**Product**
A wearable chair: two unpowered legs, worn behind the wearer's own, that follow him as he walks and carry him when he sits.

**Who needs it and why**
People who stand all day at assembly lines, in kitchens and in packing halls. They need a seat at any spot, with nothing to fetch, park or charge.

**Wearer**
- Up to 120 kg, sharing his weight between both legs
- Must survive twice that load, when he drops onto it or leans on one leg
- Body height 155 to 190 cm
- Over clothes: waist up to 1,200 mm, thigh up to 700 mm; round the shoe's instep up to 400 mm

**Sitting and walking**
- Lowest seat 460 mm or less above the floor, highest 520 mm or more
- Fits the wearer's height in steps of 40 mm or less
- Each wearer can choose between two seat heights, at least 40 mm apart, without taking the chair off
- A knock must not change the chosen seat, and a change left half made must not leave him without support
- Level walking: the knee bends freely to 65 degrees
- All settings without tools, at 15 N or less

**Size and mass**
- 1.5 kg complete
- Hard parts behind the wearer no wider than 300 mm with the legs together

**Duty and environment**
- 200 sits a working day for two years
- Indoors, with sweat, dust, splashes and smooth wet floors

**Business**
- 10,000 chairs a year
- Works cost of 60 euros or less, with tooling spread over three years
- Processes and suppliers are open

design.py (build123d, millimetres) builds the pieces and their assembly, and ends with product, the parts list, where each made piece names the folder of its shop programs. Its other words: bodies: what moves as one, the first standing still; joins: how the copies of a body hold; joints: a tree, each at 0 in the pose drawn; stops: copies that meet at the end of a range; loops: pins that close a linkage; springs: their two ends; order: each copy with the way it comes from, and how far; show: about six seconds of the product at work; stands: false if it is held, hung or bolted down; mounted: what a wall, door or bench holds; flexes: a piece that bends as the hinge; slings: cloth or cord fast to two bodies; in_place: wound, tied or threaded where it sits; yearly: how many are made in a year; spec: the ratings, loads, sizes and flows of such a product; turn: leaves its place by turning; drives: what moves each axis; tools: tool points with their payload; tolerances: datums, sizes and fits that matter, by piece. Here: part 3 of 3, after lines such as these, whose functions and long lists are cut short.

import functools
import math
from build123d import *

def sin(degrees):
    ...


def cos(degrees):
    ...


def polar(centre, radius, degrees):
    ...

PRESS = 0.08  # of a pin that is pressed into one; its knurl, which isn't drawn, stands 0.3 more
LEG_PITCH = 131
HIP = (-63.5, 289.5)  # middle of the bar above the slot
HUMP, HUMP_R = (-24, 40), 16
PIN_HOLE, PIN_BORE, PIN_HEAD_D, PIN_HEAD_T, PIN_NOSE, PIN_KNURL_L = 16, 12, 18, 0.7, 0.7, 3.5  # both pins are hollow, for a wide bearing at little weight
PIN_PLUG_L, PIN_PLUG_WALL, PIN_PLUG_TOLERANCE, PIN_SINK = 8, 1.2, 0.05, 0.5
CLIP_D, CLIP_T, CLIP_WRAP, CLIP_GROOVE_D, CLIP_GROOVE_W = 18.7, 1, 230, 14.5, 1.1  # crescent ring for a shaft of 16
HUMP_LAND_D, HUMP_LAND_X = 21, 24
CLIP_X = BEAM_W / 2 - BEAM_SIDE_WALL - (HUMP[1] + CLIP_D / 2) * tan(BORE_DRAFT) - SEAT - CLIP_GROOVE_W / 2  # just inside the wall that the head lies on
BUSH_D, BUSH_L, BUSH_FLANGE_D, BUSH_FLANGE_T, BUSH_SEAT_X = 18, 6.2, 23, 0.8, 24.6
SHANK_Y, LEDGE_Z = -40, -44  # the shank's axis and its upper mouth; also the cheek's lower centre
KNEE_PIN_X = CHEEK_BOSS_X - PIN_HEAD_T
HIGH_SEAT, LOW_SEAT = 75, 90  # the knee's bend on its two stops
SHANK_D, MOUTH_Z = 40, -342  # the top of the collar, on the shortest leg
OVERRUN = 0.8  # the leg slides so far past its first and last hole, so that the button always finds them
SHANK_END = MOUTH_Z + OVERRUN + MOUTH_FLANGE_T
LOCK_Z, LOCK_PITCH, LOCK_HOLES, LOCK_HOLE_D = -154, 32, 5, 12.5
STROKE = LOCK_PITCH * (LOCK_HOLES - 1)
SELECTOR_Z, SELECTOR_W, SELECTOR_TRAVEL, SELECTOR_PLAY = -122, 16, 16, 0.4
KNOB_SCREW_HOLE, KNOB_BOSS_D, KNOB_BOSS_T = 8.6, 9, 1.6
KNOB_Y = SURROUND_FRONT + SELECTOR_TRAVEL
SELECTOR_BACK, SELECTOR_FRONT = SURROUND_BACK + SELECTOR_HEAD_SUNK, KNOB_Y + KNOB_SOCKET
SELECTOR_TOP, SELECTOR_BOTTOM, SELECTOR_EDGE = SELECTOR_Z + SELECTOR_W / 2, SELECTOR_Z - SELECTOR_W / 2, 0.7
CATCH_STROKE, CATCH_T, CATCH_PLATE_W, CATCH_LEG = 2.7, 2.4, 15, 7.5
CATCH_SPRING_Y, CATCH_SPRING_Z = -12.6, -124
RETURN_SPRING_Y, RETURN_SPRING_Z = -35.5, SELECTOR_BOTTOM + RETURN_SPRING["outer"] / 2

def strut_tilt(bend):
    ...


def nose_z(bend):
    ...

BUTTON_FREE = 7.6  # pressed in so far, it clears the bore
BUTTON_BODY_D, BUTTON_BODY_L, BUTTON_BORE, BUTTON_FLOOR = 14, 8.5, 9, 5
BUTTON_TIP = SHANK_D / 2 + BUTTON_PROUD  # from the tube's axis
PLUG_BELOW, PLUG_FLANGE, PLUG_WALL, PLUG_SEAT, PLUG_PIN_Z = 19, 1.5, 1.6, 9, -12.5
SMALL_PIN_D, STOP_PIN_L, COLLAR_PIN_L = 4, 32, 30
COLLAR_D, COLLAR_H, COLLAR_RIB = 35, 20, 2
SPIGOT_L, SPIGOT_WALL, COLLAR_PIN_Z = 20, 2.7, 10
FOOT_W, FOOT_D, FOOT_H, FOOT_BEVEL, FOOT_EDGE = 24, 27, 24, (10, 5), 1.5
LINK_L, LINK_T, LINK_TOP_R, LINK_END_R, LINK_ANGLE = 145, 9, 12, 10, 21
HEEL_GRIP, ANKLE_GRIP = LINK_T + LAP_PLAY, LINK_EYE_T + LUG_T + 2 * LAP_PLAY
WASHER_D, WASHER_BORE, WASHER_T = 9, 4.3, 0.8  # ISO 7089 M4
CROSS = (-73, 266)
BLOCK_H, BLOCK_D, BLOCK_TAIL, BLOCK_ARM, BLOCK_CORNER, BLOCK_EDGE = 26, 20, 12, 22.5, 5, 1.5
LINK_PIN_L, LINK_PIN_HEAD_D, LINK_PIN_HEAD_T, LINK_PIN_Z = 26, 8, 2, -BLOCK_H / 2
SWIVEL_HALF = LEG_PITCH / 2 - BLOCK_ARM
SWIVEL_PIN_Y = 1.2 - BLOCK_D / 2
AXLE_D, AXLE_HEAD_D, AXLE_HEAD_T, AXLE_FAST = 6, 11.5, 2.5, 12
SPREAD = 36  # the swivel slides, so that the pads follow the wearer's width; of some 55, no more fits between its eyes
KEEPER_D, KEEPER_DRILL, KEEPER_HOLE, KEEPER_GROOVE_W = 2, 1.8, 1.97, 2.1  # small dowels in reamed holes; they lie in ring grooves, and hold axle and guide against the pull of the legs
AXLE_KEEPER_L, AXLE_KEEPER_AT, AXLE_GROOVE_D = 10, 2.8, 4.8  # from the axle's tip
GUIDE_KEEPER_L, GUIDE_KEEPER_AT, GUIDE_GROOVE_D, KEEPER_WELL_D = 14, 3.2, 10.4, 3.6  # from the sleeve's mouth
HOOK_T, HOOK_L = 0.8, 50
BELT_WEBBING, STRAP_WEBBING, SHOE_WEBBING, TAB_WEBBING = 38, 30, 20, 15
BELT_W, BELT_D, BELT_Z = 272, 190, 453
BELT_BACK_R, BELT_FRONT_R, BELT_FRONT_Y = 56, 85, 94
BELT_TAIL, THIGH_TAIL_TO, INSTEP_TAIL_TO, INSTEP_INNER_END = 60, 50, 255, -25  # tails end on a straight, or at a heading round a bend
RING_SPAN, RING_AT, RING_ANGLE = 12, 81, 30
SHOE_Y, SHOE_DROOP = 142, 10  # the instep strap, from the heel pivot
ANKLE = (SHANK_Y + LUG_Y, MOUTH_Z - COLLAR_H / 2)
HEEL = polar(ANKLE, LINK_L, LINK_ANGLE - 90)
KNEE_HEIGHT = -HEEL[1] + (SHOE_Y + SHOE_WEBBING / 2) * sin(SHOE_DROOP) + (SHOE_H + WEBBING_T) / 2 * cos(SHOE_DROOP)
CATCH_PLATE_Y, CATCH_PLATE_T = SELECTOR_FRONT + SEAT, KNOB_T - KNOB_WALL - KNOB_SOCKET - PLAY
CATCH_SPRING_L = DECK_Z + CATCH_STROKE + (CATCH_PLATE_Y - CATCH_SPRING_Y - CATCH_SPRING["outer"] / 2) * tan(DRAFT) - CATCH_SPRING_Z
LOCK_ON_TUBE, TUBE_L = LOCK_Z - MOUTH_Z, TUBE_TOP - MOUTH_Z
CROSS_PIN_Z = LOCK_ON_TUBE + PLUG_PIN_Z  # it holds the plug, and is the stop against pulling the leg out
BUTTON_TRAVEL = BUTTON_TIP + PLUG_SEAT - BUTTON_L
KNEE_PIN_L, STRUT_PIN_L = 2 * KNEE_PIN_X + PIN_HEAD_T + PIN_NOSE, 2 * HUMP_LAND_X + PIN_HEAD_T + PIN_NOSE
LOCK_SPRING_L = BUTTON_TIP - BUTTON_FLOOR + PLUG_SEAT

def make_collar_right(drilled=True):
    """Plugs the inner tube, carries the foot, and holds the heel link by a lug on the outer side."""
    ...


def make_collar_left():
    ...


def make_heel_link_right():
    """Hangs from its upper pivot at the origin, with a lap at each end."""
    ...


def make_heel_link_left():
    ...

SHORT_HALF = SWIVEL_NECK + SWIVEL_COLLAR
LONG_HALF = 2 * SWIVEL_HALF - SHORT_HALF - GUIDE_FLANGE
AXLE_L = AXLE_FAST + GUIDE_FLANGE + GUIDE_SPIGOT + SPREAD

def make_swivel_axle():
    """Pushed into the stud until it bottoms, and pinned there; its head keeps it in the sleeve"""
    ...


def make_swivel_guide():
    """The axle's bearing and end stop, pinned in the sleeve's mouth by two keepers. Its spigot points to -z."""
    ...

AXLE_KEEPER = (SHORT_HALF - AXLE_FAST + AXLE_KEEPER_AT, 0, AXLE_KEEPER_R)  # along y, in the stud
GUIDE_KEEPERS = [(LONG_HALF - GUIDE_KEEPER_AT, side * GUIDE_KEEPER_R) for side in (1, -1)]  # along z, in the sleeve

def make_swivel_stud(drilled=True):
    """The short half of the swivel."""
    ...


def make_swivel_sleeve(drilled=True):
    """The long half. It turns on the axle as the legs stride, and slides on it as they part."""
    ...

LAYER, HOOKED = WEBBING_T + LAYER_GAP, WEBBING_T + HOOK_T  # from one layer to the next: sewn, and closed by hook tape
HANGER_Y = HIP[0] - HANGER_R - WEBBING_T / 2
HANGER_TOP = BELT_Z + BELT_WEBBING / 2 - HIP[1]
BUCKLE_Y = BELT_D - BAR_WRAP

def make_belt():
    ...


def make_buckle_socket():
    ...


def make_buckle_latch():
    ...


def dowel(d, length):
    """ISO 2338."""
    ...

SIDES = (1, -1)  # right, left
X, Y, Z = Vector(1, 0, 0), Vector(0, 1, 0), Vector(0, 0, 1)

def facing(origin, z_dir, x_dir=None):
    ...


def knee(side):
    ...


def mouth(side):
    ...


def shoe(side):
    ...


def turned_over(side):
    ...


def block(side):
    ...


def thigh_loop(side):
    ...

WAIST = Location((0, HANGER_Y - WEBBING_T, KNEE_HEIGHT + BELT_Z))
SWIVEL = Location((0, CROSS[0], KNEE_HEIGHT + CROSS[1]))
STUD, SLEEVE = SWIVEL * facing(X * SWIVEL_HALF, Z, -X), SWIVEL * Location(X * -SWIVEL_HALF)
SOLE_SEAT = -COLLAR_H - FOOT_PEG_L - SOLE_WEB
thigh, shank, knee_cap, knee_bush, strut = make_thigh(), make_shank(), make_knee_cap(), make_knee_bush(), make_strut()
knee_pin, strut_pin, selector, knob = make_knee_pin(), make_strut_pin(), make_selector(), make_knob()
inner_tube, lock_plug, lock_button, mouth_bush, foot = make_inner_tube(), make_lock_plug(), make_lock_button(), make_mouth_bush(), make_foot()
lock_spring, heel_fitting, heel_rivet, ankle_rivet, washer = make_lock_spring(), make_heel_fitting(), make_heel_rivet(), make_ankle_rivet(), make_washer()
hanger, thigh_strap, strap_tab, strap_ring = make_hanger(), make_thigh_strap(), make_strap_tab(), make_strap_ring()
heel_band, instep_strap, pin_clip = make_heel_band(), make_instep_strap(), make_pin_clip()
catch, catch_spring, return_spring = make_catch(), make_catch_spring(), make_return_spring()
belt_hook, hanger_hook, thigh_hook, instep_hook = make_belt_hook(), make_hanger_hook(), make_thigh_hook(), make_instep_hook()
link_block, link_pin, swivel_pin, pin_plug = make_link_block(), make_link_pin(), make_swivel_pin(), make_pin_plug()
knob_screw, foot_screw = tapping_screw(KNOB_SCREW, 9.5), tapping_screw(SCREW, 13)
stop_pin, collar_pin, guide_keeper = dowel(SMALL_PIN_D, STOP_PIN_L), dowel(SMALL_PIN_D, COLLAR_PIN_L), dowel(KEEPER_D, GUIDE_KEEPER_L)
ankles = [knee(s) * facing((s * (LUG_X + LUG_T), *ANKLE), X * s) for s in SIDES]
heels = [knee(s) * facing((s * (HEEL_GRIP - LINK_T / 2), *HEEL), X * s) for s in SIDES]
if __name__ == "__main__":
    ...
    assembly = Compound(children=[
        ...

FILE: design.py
        *[knee(s) * facing(X * k * BUSH_SEAT_X, X * k, Z) * knee_bush for s in SIDES for k in SIDES],  # Knee bush
        *[knee(s) * facing(X * -s * (KNEE_PIN_X + PIN_NOSE), X * s) * knee_pin for s in SIDES],  # Knee pin
        *[knee(s) * Location((0, *HUMP), (strut_tilt(0), 0, 90 - 90 * s)) * strut for s in SIDES],  # Strut
        *[knee(s) * facing((-s * (HUMP_LAND_X + PIN_NOSE), *HUMP), X * s) * strut_pin for s in SIDES],  # Strut pin
        *[knee(s) * facing((s * CLIP_X, *HUMP), X, Y) * pin_clip for s in SIDES],  # Pin clip
        *[knee(s) * facing((k * STRUT_PIN_L / 2, *HUMP), X * k) * pin_plug for s in SIDES for k in SIDES],  # Pin plug
        *[knee(s) * selector for s in SIDES],  # Selector
        *[knee(s) * facing((0, KNOB_Y, SELECTOR_Z), Y, X) * knob for s in SIDES],  # Selector knob
        *[knee(s) * facing((0, SELECTOR_FRONT + KNOB_BOSS_T, SELECTOR_Z), Y) * knob_screw for s in SIDES],  # Knob screw
        *[knee(s) * catch for s in SIDES],  # Selector catch
        *[knee(s) * Location((0, CATCH_SPRING_Y, CATCH_SPRING_Z)) * catch_spring for s in SIDES],  # Catch spring
        *[knee(s) * facing((0, RETURN_SPRING_Y, RETURN_SPRING_Z), Y) * return_spring for s in SIDES],  # Return spring
        *[mouth(s) * inner_tube for s in SIDES],  # Inner tube
        *[mouth(s) * Location(Z * LOCK_ON_TUBE) * lock_plug for s in SIDES],  # Lock plug
        *[mouth(s) * facing((0, -BUTTON_TIP, LOCK_ON_TUBE), Y) * lock_button for s in SIDES],  # Lock button
        *[mouth(s) * facing((0, BUTTON_FLOOR - BUTTON_TIP, LOCK_ON_TUBE), Y) * lock_spring for s in SIDES],  # Lock spring
        *[mouth(s) * facing((-STOP_PIN_L / 2, 0, CROSS_PIN_Z), X) * stop_pin for s in SIDES],  # Cross pin
        *[knee(s) * facing((0, SHANK_Y, SHANK_END), Z, X * k) * mouth_bush for s in SIDES for k in SIDES],  # Mouth bush
        mouth(1) * make_collar_right(),  # Collar right-1
        mouth(-1) * make_collar_left(),  # Collar left-1
        *[mouth(s) * facing((0, -COLLAR_PIN_L / 2, COLLAR_PIN_Z), Y) * collar_pin for s in SIDES],  # Collar pin
        *[mouth(s) * Location(Z * -COLLAR_H) * foot for s in SIDES],  # Foot
        *[mouth(s) * facing(Z * SOLE_SEAT, -Z) * washer for s in SIDES],  # Foot washer
        *[mouth(s) * facing(Z * (SOLE_SEAT - WASHER_T), -Z) * foot_screw for s in SIDES],  # Foot screw
        knee(1) * Location((0, *ANKLE), (LINK_ANGLE, 0, 0)) * make_heel_link_right(),  # Heel link right-1
        knee(-1) * Location((0, *ANKLE), (LINK_ANGLE, 0, 0)) * make_heel_link_left(),  # Heel link left-1
        *[place * ankle_rivet for place in ankles],  # Ankle rivet
        *[place * heel_rivet for place in heels],  # Heel rivet
        *[place * Location(Z * -(grip + WASHER_T)) * washer for pair in zip(ankles, heels) for place, grip in zip(pair, (ANKLE_GRIP, HEEL_GRIP))],  # Rivet washer

        *[shoe(s) * turned_over(s) * heel_fitting for s in SIDES],  # Heel fitting
        *[shoe(s) * turned_over(k) * heel_band for s in SIDES for k in SIDES],  # Heel band
        *[shoe(s) * facing(Y * SHOE_Y, Y * -s, X * s) * instep_strap for s in SIDES],  # Instep strap
        *[shoe(s) * facing(Y * SHOE_Y, Y * -s, X * s) * instep_hook for s in SIDES],  # Instep hook
        *[block(s) * turned_over(-s) * link_block for s in SIDES],  # Link block
        *[block(s) * Location(Z * LINK_PIN_Z) * link_pin for s in SIDES],  # Link pin
        *[block(s) * facing((-s * BLOCK_ARM, SWIVEL_PIN_Y, 0), Y) * swivel_pin for s in SIDES],  # Swivel pin
        STUD * make_swivel_stud(),  # Swivel stud-1
        STUD * facing(Vector(AXLE_KEEPER) - Y * AXLE_KEEPER_L / 2, Y) * dowel(KEEPER_D, AXLE_KEEPER_L),  # Axle keeper-1
        SLEEVE * make_swivel_sleeve(),  # Swivel sleeve-1
        *[SLEEVE * Location((*spot, -GUIDE_KEEPER_L / 2)) * guide_keeper for spot in GUIDE_KEEPERS],  # Guide keeper
        SWIVEL * facing(X * (LONG_HALF - SWIVEL_HALF), X) * make_swivel_guide(),  # Swivel guide-1
        SWIVEL * facing(X * (SWIVEL_HALF - SHORT_HALF + AXLE_FAST - AXLE_L), X) * make_swivel_axle(),  # Swivel axle-1
        *[thigh_loop(s) * thigh_strap for s in SIDES],  # Thigh strap
        *[thigh_loop(s) * thigh_hook for s in SIDES],  # Thigh hook
        *[thigh_loop(s) * Location(polar((0, 0), RING_AT, RING_ANGLE), RING_ANGLE + 90) * strap_ring for s in SIDES],  # Strap ring
        *[knee(s) * facing((0, 0, 0), X, Y) * strap_tab for s in SIDES],  # Strap tab
        *[knee(s) * facing((0, *HIP), X, Y) * hanger for s in SIDES],  # Hanger
        *[knee(s) * facing((0, HANGER_Y + HOOKED / 2, HIP[1] + HANGER_TOP), X, -Z) * hanger_hook for s in SIDES],  # Hanger hook
        WAIST * make_belt(),  # Belt-1
        *[WAIST * facing((s * (BELT_W / 2 - BELT_BACK_R - BELT_TAIL), -HOOKED / 2, 0), Z, X * s) * belt_hook for s in SIDES],  # Belt hook
        WAIST * Location(Y * BUCKLE_Y) * make_buckle_socket(),  # Buckle socket-1
        WAIST * Location(Y * BUCKLE_Y) * make_buckle_latch(),  # Buckle latch-1
    ])


# ================================================================ the product
YEARLY = 10000
USER_KG = 120
LEG_NEWTONS = round(USER_KG * 9.81 / 2)
KNEE_NEWTON_METRES = 120  # on the low stop and the longest leg, the seat lies 203 mm behind the knee
SEAT_POINT = (-15, 211)  # middle of the pad's face
SHOWN_LENGTH = 2 * LOCK_PITCH
FILLED, NYLON, ACETAL = "PA6-GF30", "PA6", "acetal (POM)"
HEADED = ("cold-heading steel C10C", "blackened steel")  # the black is a passivated zinc plate
DARK, GREY, CLOTH = "#38393b plastic", "#55565a plastic", "#161617 fabric"  # the fabric is polyester webbing
BUCKLE = "side-release buckle for 38 mm webbing"
SPRUNG = ("stainless steel 304", "stainless steel")
HEEL_RANGE, ANKLE_RANGE, HIP_RANGE = [-158, 42], [-34, 160], [-25, 68]
HEEL_FOLDED = -130  # for packing, the link swings up against the shank
YAW, ROLL, TWIST = 15.5, 56, 63  # as far as the pads and straps allow
# A free joint: no clamp or friction holds it, but the wearer's limbs, and he moves it with his foot off the floor
WORN = {"holds_by": "load", "lifted": True}


def made(name, material, finish, **more):
    return {name: {"folder": name.lower().replace(" ", "_"), "material": material, "finish": finish, **more}}


def hook_tape(width):
    return {"bought": f"sew-on hook tape {width} x {HOOK_L}", "material": "fabric", "finish": CLOTH, "grams": round(width * HOOK_L * 0.00035, 1)}  # 350 g/m2


def at(side, y, z, x=0.0):
    """A point of a leg, from its knee."""
    return [side * (LEG_PITCH / 2 + x), y, KNEE_HEIGHT + z]


def leg(side):
    """Bodies, joints and steps of assembly of one leg. The right shoe stands on the floor, so that leg's chain runs upward."""
    hand, n = ("right", 1) if side > 0 else ("left", 2)

    def one(*names):
        return [f"{name} {hand}-1" if name in ("Collar", "Heel link") else f"{name}-{n}" for name in names]

    def pair(name):
        return [f"{name}-{2 * n - 1}", f"{name}-{2 * n}"]

    def joint(name, kind, upper, lower, point, axis, span, chain=True, **more):
        """The lower body moves along or about the axis, seen from the upper one."""
        ends, way = ((lower, upper), -1) if chain and side > 0 else ((upper, lower), 1)
        return {"name": f"{hand} {name}", "type": kind, "on": f"{hand} {ends[0]}", "moves": f"{hand} {ends[1]}", "at": point, "axis": list(axis * way), "range": span, **more}

    def put(name, way, travel, **more):
        return {"put": one(name) if isinstance(name, str) else name, "from": list(way), "travel": travel, **more}

    def group(name, steps):
        return {"group": f"{hand} {name}", "steps": steps}

    washers, caps, bushes, plugs, shells, bands = map(pair, ("Rivet washer", "Knee cap", "Knee bush", "Pin plug", "Mouth bush", "Heel band"))
    rivets = one("Ankle rivet", "Heel rivet")
    bodies = {
        "shoe": [*one("Heel fitting", "Instep strap", "Instep hook"), *bands, rivets[1], washers[1]],
        "heel link": one("Heel link"),
        "inner leg": [*one("Inner tube", "Lock plug", "Lock spring", "Cross pin", "Collar", "Collar pin", "Foot", "Foot washer", "Foot screw"), rivets[0], washers[0]],
        "button": one("Lock button"),
        "shank": [*one("Shank", "Knee pin", "Return spring"), *shells, *caps],
        "selector": one("Selector", "Selector knob", "Knob screw", "Catch spring"),
        "catch": one("Selector catch"),
        "strut": one("Strut"),
        "thigh": [*one("Thigh", "Strut pin", "Pin clip", "Thigh strap", "Thigh hook", "Strap ring", "Strap tab"), *bushes, *plugs, *(one("Hanger") if side < 0 else [])],
        "block": one("Link block", "Link pin", "Swivel pin"),
    }
    joints = [
        joint("heel", "hinge", "heel link", "shoe", at(side, *HEEL), X, HEEL_RANGE, **WORN),
        joint("ankle", "hinge", "inner leg", "heel link", at(side, *ANKLE), X, ANKLE_RANGE, after={f"{hand} heel": HEEL_FOLDED}, **WORN),
        joint("lock", "slide", "inner leg", "button", at(side, SHANK_Y, LOCK_Z), Y, [0, BUTTON_TRAVEL], chain=False),
        joint("length", "slide", "shank", "inner leg", at(side, SHANK_Y, MOUTH_Z), -Z, [-OVERRUN, STROKE + OVERRUN], after={f"{hand} lock": BUTTON_FREE}, holds_by=one("Lock button", "Shank"), lifted=True),
        joint("selector", "slide", "shank", "selector", at(side, SHANK_Y, SELECTOR_Z), -Y, [0, SELECTOR_TRAVEL], chain=False, after={f"{hand} catch": CATCH_STROKE}, holds_by=one("Selector catch", "Shank")),
        joint("catch", "slide", "selector", "catch", at(side, CATCH_PLATE_Y, SELECTOR_TOP), -Z, [0, CATCH_STROKE], chain=False),
        joint("knee", "hinge", "thigh", "shank", at(side, 0, 0), -X, [0, LOW_SEAT], after={f"{hand} selector": SELECTOR_TRAVEL}, **WORN),
        joint("strut", "hinge", "thigh", "strut", at(side, *HUMP), X, [strut_tilt(LOW_SEAT) - strut_tilt(0) - LOW_SEAT, 0], chain=False),
    ]
    stops = [
        {"joint": f"{hand} knee", "at": 0, "between": one("Thigh", "Shank")},
        # with the selector forward, it lies between these two, and they stop the knee at HIGH_SEAT
        {"joint": f"{hand} knee", "at": LOW_SEAT, "between": one("Strut", "Shank")},
        {"joint": f"{hand} length", "at": -OVERRUN, "between": [*one("Collar"), shells[0]]},
        {"joint": f"{hand} length", "at": STROKE + OVERRUN, "between": [*one("Cross pin"), shells[0]]},
        {"joint": f"{hand} selector", "at": 0, "between": one("Selector", "Shank")},
        {"joint": f"{hand} selector", "at": SELECTOR_TRAVEL, "between": one("Selector knob", "Shank")},
        {"joint": f"{hand} catch", "at": 0, "between": one("Selector catch", "Selector knob")},
        {"joint": f"{hand} catch", "at": CATCH_STROKE, "between": one("Selector catch", "Selector")},
        {"joint": f"{hand} lock", "at": 0, "between": one("Lock button", "Inner tube")},
        {"joint": f"{hand} lock", "at": BUTTON_TRAVEL, "between": one("Lock button", "Lock plug")},
    ]
    joins = [
        *[[piece, *one("Shank"), "snap"] for piece in caps + shells],
        *[[bush, *one("Thigh"), "snap"] for bush in bushes],
        *[[plug, *one("Strut pin"), "press"] for plug in plugs],
        [*one("Pin clip", "Strut pin"), "snap"],
        *[[pin, *one("Inner tube"), "press"] for pin in one("Cross pin", "Collar pin")],
        *[[rivet, washer, "stake"] for rivet, washer in zip(rivets, washers)],
        *[[*one(pin, seat), "press"] for pin, seat in (("Knee pin", "Shank"), ("Strut pin", "Thigh"), ("Swivel pin", "Link block"), ("Link pin", "Link block"))],
        # each of these goes round a bar, and is sewn to itself
        *[[band, *one("Heel fitting"), "sew"] for band in bands], [*one("Strap tab", "Thigh"), "sew"], [*one("Thigh strap", "Strap ring"), "sew"],
        # and these are sewn to each other
        *[[band, *one("Instep strap"), "sew"] for band in bands],
        *[[*one(a, b), "sew"] for a, b in (("Strap tab", "Thigh strap"), ("Thigh hook", "Thigh strap"), ("Instep hook", "Instep strap"), ("Hanger hook", "Hanger"))],
        [*one("Belt hook"), "Belt-1", "sew"],
        [*one("Hanger"), "Belt-1", "sew"],
    ]
    springs = [
        {"copy": one("Lock spring")[0], "from": [f"{hand} inner leg", at(side, SHANK_Y + PLUG_SEAT, LOCK_Z)], "to": [f"{hand} button", at(side, SHANK_Y + PLUG_SEAT - LOCK_SPRING_L, LOCK_Z)]},
        {"copy": one("Catch spring")[0], "from": [f"{hand} selector", at(side, CATCH_SPRING_Y, CATCH_SPRING_Z)], "to": [f"{hand} catch", at(side, CATCH_SPRING_Y, CATCH_SPRING_Z + CATCH_SPRING_L)]},
        {"copy": one("Return spring")[0], "from": [f"{hand} shank", at(side, RETURN_SPRING_Y, RETURN_SPRING_Z)], "to": [f"{hand} selector", at(side, SELECTOR_FRONT, RETURN_SPRING_Z)]},
    ]
    button = one("Lock button")[0]
    steps = [
        group("inner leg", [
            {"put": one("Lock plug")}, put("Lock spring", -Y, 35), put("Lock button", -Y, 25),
            put("Inner tube", -Z, TUBE_L, aside={button: [0, BUTTON_TRAVEL - 0.05, 0]}), put("Cross pin", X, 40),
            put("Collar", -Z, 35), put("Collar pin", -Y, 35), put("Foot", -Z, 25), put("Foot washer", -Z, 15), put("Foot screw", -Z, 25)]),
        group("knob", [{"put": one("Selector knob")}, put("Return spring", -Y, 45)]),
        group("shank", [
            {"put": one("Shank")}, put("Selector", -Y, 70),
            *[{"put": one(name), "path": [list(Z * 15), list(Y * 45)]} for name in ("Catch spring", "Selector catch")],
            put([f"@{hand} knob"], Y, 65), put("Knob screw", Y, 30)]),
        group("thigh", [
            {"put": one("Thigh")}, put(bushes[:1], X, 15), put(bushes[1:], -X, 15), put("Strut", -Y, 50), put("Strut pin", X * side, 55), put("Pin clip", -Y, 30),
            put(plugs[:1], X, 15), put(plugs[1:], -X, 15)]),
        group("harness", [
            {"put": one("Heel fitting")}, {"put": bands, "in_place": "threaded"}, {"put": one("Instep strap"), "in_place": "wound"}, put("Instep hook", Y, 30)]),
        group("leg", [
            {"put": [f"@{hand} inner leg"]}, put(shells[:1], X, 30), put(shells[1:], -X, 30),
            put([f"@{hand} shank"], Z, TUBE_L + 10, aside={button: [0, BUTTON_FREE + 0.5, 0]}),
            put([f"@{hand} thigh"], Z, 90), put("Knee pin", X * side, 65), put(caps[:1], X, 15), put(caps[1:], -X, 15),
            put("Heel link", X * -side, 30), put(washers[:1], X * -side, 30), put(rivets[:1], X * side, 25),
            put([f"@{hand} harness"], X * -side, 30), put(washers[1:], X * -side, 30), put(rivets[1:], X * side, 25)]),
    ]
    straps = [
        {"put": one("Strap tab"), "in_place": "threaded"},
        group("thigh strap", [{"put": one("Strap ring")}, {"put": one("Thigh strap"), "in_place": "threaded"}, put("Thigh hook", Z, 40)]),
        put([f"@{hand} thigh strap"], Z, 40),
        {"put": one("Hanger"), "in_place": "threaded"}, put("Hanger hook", Z, 60),
    ]
    return {
        "bodies": {f"{hand} {name}": copies for name, copies in bodies.items()}, "joints": joints, "stops": stops, "joins": joins, "springs": springs, "steps": steps, "straps": straps,
        "loops": [{"type": "slot", "between": [f"{hand} shank", f"{hand} strut"], "at": at(side, SHANK_Y, nose_z(0)), "axis": list(X), "along": list(Z)}],
    }


right, left = leg(1), leg(-1)


def both(key):
    return right[key] + left[key]


def each(**values):
    return {f"{hand} {name}": value for hand in ("right", "left") for name, value in values.items()}


def seated(bend):
    seat = polar((0, 0), math.hypot(*SEAT_POINT), math.degrees(math.atan2(*SEAT_POINT[::-1])) + bend)
    toe = (SHANK_Y + FOOT_D / 2 - FOOT_EDGE, MOUTH_Z - COLLAR_H - FOOT_H + FOOT_EDGE)
    lean = math.degrees(math.atan2(toe[0] - seat[0], seat[1] - toe[1] + SHOWN_LENGTH))
    ankle_height = (toe[0] - ANKLE[0]) * sin(lean) + (ANKLE[1] - toe[1]) * cos(lean) + FOOT_EDGE + 0.1
    link = 90 + math.degrees(math.asin((KNEE_HEIGHT + HEEL[1] - ankle_height) / LINK_L)) - LINK_ANGLE
    return {**each(knee=bend, heel=round(-link, 1), ankle=round(link + lean, 1)), "hip": round(bend - lean - 8, 1)}


STANDING = {**each(knee=0, heel=0, ankle=0), "hip": 0, "swivel.turn": 0}
SHOW = [
    (each(lock=BUTTON_FREE), 0.3), (each(length=SHOWN_LENGTH), 0.7), (each(lock=0), 0.2),
    ({"swivel.turn": 32, "left knee": 50, "left ankle": 12, "left heel": -4, "right heel": 4, "hip": -4}, 0.7),
    ({"swivel.turn": 26, "left knee": 4, "left ankle": 0, "left heel": 0, "right heel": 10, "hip": -10}, 0.5),
    (STANDING, 0.7), ({**each(roll=6, yaw=6), "swivel.slide": -SPREAD}, 0.5), ({**each(roll=0, yaw=0), "swivel.slide": 0}, 0.4),
    (seated(HIGH_SEAT), 1.2), (seated(HIGH_SEAT - 15), 0.5), (each(catch=CATCH_STROKE), 0.2), (each(selector=SELECTOR_TRAVEL), 0.4), (each(catch=0), 0.1),
    (seated(LOW_SEAT), 0.8), (seated(LOW_SEAT), 0.3),
    (STANDING, 1.1),
]


product = {
    "name": "Wearable chair exoskeleton",
    "yearly": YEARLY,
    "pieces": {
        **made("Thigh", FILLED, DARK), **made("Shank", FILLED, DARK), **made("Knee cap", NYLON, DARK), **made("Knee bush", ACETAL, "white plastic"),
        **made("Knee pin", "aluminium 7075-T6", "black anodised"), **made("Strut pin", "aluminium 7075-T6", "black anodised"), **made("Strut", FILLED, GREY),
        **made("Selector", FILLED, GREY), **made("Selector knob", NYLON, "black plastic"), **made("Pin plug", NYLON, DARK),
        **made("Selector catch", FILLED, GREY), **made("Catch spring", *SPRUNG), **made("Return spring", *SPRUNG),
        **made("Inner tube", "aluminium 6061-T6", "black anodised"), **made("Lock plug", ACETAL, "white plastic"), **made("Lock button", *HEADED),
        **made("Lock spring", *SPRUNG), **made("Mouth bush", ACETAL, "black plastic"),
        **made("Collar right", FILLED, GREY), **made("Collar left", FILLED, GREY), **made("Foot", "rubber EPDM", "dark grey rubber"),
        **made("Heel link right", NYLON, GREY), **made("Heel link left", NYLON, GREY), **made("Heel fitting", NYLON, GREY),
        **made("Ankle rivet", *HEADED, set=True), **made("Heel rivet", *HEADED, set=True),
        **made("Link block", NYLON, GREY), **made("Link pin", *HEADED),
        **made("Swivel pin", *HEADED), **made("Swivel axle", *HEADED),
        **made("Swivel stud", NYLON, DARK), **made("Swivel sleeve", NYLON, DARK), **made("Swivel guide", NYLON, DARK),
        **made("Thigh strap", "fabric", CLOTH), **made("Strap tab", "fabric", CLOTH), **made("Hanger", "fabric", CLOTH), **made("Belt", "fabric", CLOTH),
        **made("Heel band", "fabric", CLOTH), **made("Instep strap", "fabric", CLOTH),
        "Knob screw": {"bought": "TAPPING 2.9x9.5", "finish": "blackened steel"},
        "Foot screw": {"bought": "TAPPING 3.5x13"},
        "Foot washer": {"bought": "ISO7089 M4"},
        "Rivet washer": {"bought": "ISO7089 M4", "finish": "blackened steel"},
        "Pin clip": {"bought": f"crescent retaining ring (radial circlip) {PIN_HOLE} x {CLIP_T}", "material": "stainless steel", "finish": "stainless steel", "grams": 0.5},
        "Axle keeper": {"bought": f"ISO2338 {KEEPER_D}x{AXLE_KEEPER_L}"},
        "Guide keeper": {"bought": f"ISO2338 {KEEPER_D}x{GUIDE_KEEPER_L}"},
        "Cross pin": {"bought": f"ISO2338 {SMALL_PIN_D}x{STOP_PIN_L}"},
        "Collar pin": {"bought": f"ISO2338 {SMALL_PIN_D}x{COLLAR_PIN_L}"},
        "Belt hook": hook_tape(BELT_WEBBING), "Hanger hook": hook_tape(STRAP_WEBBING), "Thigh hook": hook_tape(STRAP_WEBBING), "Instep hook": hook_tape(SHOE_WEBBING),
        "Strap ring": {"bought": "rectangular loop for 30 mm webbing", "material": ACETAL, "finish": "black plastic", "grams": 1.5},
        "Buckle socket": {"bought": BUCKLE, "material": ACETAL, "finish": "black plastic", "grams": 10},
        "Buckle latch": {"bought": BUCKLE, "material": ACETAL, "finish": "black plastic", "grams": 7},
    },
    "bodies": {
        **right["bodies"], **left["bodies"],
        "stud": ["Swivel stud-1", "Swivel axle-1", "Axle keeper-1"], "sleeve": ["Swivel sleeve-1", "Swivel guide-1", "Guide keeper-1", "Guide keeper-2"],
        "belt": ["Belt-1", "Belt hook-1", "Belt hook-2", "Buckle socket-1", "Buckle latch-1", "Hanger-1", "Hanger hook-1", "Hanger hook-2"],
    },
    "joins": [
        *both("joins"), ["Swivel axle-1", "Swivel stud-1", "press"], ["Axle keeper-1", "Swivel stud-1", "press"],
        ["Guide keeper-1", "Swivel sleeve-1", "press"], ["Guide keeper-2", "Swivel sleeve-1", "press"],
        ["Belt-1", "Buckle socket-1", "linked"], ["Belt-1", "Buckle latch-1", "linked"],
    ],
    "joints": [
        *right["joints"],
        {"name": "hip", "type": "hinge", "on": "right thigh", "moves": "belt", "at": at(1, *HIP), "axis": list(-X), "range": HIP_RANGE, "flexes": "Hanger-1", **WORN},
        # yaw and roll turn as far inward, once another joint has parted the pads
        {"name": "right yaw", "type": "hinge", "on": "right thigh", "moves": "right block", "at": at(1, *CROSS), "axis": list(Z), "range": [0, YAW], **WORN},
        {"name": "right roll", "type": "hinge", "on": "right block", "moves": "stud", "at": at(1, *CROSS, -BLOCK_ARM), "axis": list(Y), "range": [0, ROLL], **WORN},
        # the swivel itself turns all round; the straps end its range
        {
            "name": "swivel", "type": "turn-slide", "on": "stud", "moves": "sleeve", "at": at(0, *CROSS), "axis": list(X),
            "range": {"turn": [-TWIST, TWIST], "slide": [-SPREAD, 0]}, **WORN},
        {"name": "left roll", "type": "hinge", "on": "sleeve", "moves": "left block", "at": at(-1, *CROSS, -BLOCK_ARM), "axis": list(Y), "range": [0, ROLL], **WORN},
        {"name": "left yaw", "type": "hinge", "on": "left block", "moves": "left thigh", "at": at(-1, *CROSS), "axis": list(Z), "range": [0, YAW], **WORN},
        *left["joints"],
    ],
    "stops": [
        *both("stops"),
        {"joint": "swivel.slide", "at": 0, "between": ["Swivel guide-1", "Swivel stud-1"]},
        {"joint": "swivel.slide", "at": -SPREAD, "between": ["Swivel guide-1", "Swivel axle-1"]},
    ],
    "loops": both("loops"),
    "springs": both("springs"),
    "slings": [["Hanger-2", "left thigh", "belt"]],
    "order": [
        *both("steps"),
        {"group": "cross link", "steps": [
            {"put": ["Swivel axle-1"]}, {"put": ["Swivel guide-1"], "from": list(X), "travel": 30}, {"put": ["Swivel stud-1"], "from": list(X), "travel": 20},
            {"put": ["Axle keeper-1"], "from": list(Y), "travel": 25}, {"put": ["Swivel sleeve-1"], "from": list(-X), "travel": 55},
            {"put": ["Guide keeper-1", "Guide keeper-2"], "from": list(Z), "travel": 25},
            {"put": ["Link block-1"], "from": list(X), "travel": 35}, {"put": ["Link block-2"], "from": list(-X), "travel": 35},
            {"put": ["Swivel pin-1", "Swivel pin-2"], "from": list(Y), "travel": 25}]},
        {"put": ["@right leg"]}, {"put": ["@left leg"], "from": list(-Y), "travel": 300}, {"put": ["@cross link"], "from": list(-Y), "travel": 40},
        {"put": ["Link pin-1", "Link pin-2"], "from": list(-Z), "travel": 35},
        *both("straps"),
        # the hook tapes are sewn on, and the hangers to the belt, while the straps lie flat, and only then are they threaded
        {"group": "belt", "steps": [{"put": ["Buckle socket-1", "Buckle latch-1"]}, {"put": ["Belt-1"], "in_place": "threaded"}, {"put": ["Belt hook-1", "Belt hook-2"], "from": list(Z), "travel": 45}]},
        {"put": ["@belt"], "from": list(Z), "travel": 60},
    ],
    "show": [{"move": move, "seconds": seconds} for move, seconds in SHOW],
    "drives": [],  # it is passive, with no motor, cell or cable: the wearer moves every axis
    "stands": False,
    "mounted": ["Instep strap-1", "Heel band-1"],
    "tools": [{"on": f"Thigh-{n}", "at": at(side, *SEAT_POINT), "payload_kg": USER_KG / 2} for n, side in enumerate(SIDES, 1)],
    "tolerances": {"Pin plug": {"features": [{"at": [(PIN_BORE + PRESS) / 2, 0, -PIN_PLUG_L / 2], "size": [-PIN_PLUG_TOLERANCE, PIN_PLUG_TOLERANCE]}]}},
    "spec": {
        "grams": 1500,
        # half the wearer presses each locked leg shut, from pad to floor; nothing pulls on it so, and the links bear none of it
        "loads": [{"joint": joint, "newton_metres": load} for joint, load in each(knee=KNEE_NEWTON_METRES).items()] + [{"joint": joint, "newtons": load} for joint, load in each(length=LEG_NEWTONS).items()],
    },
}
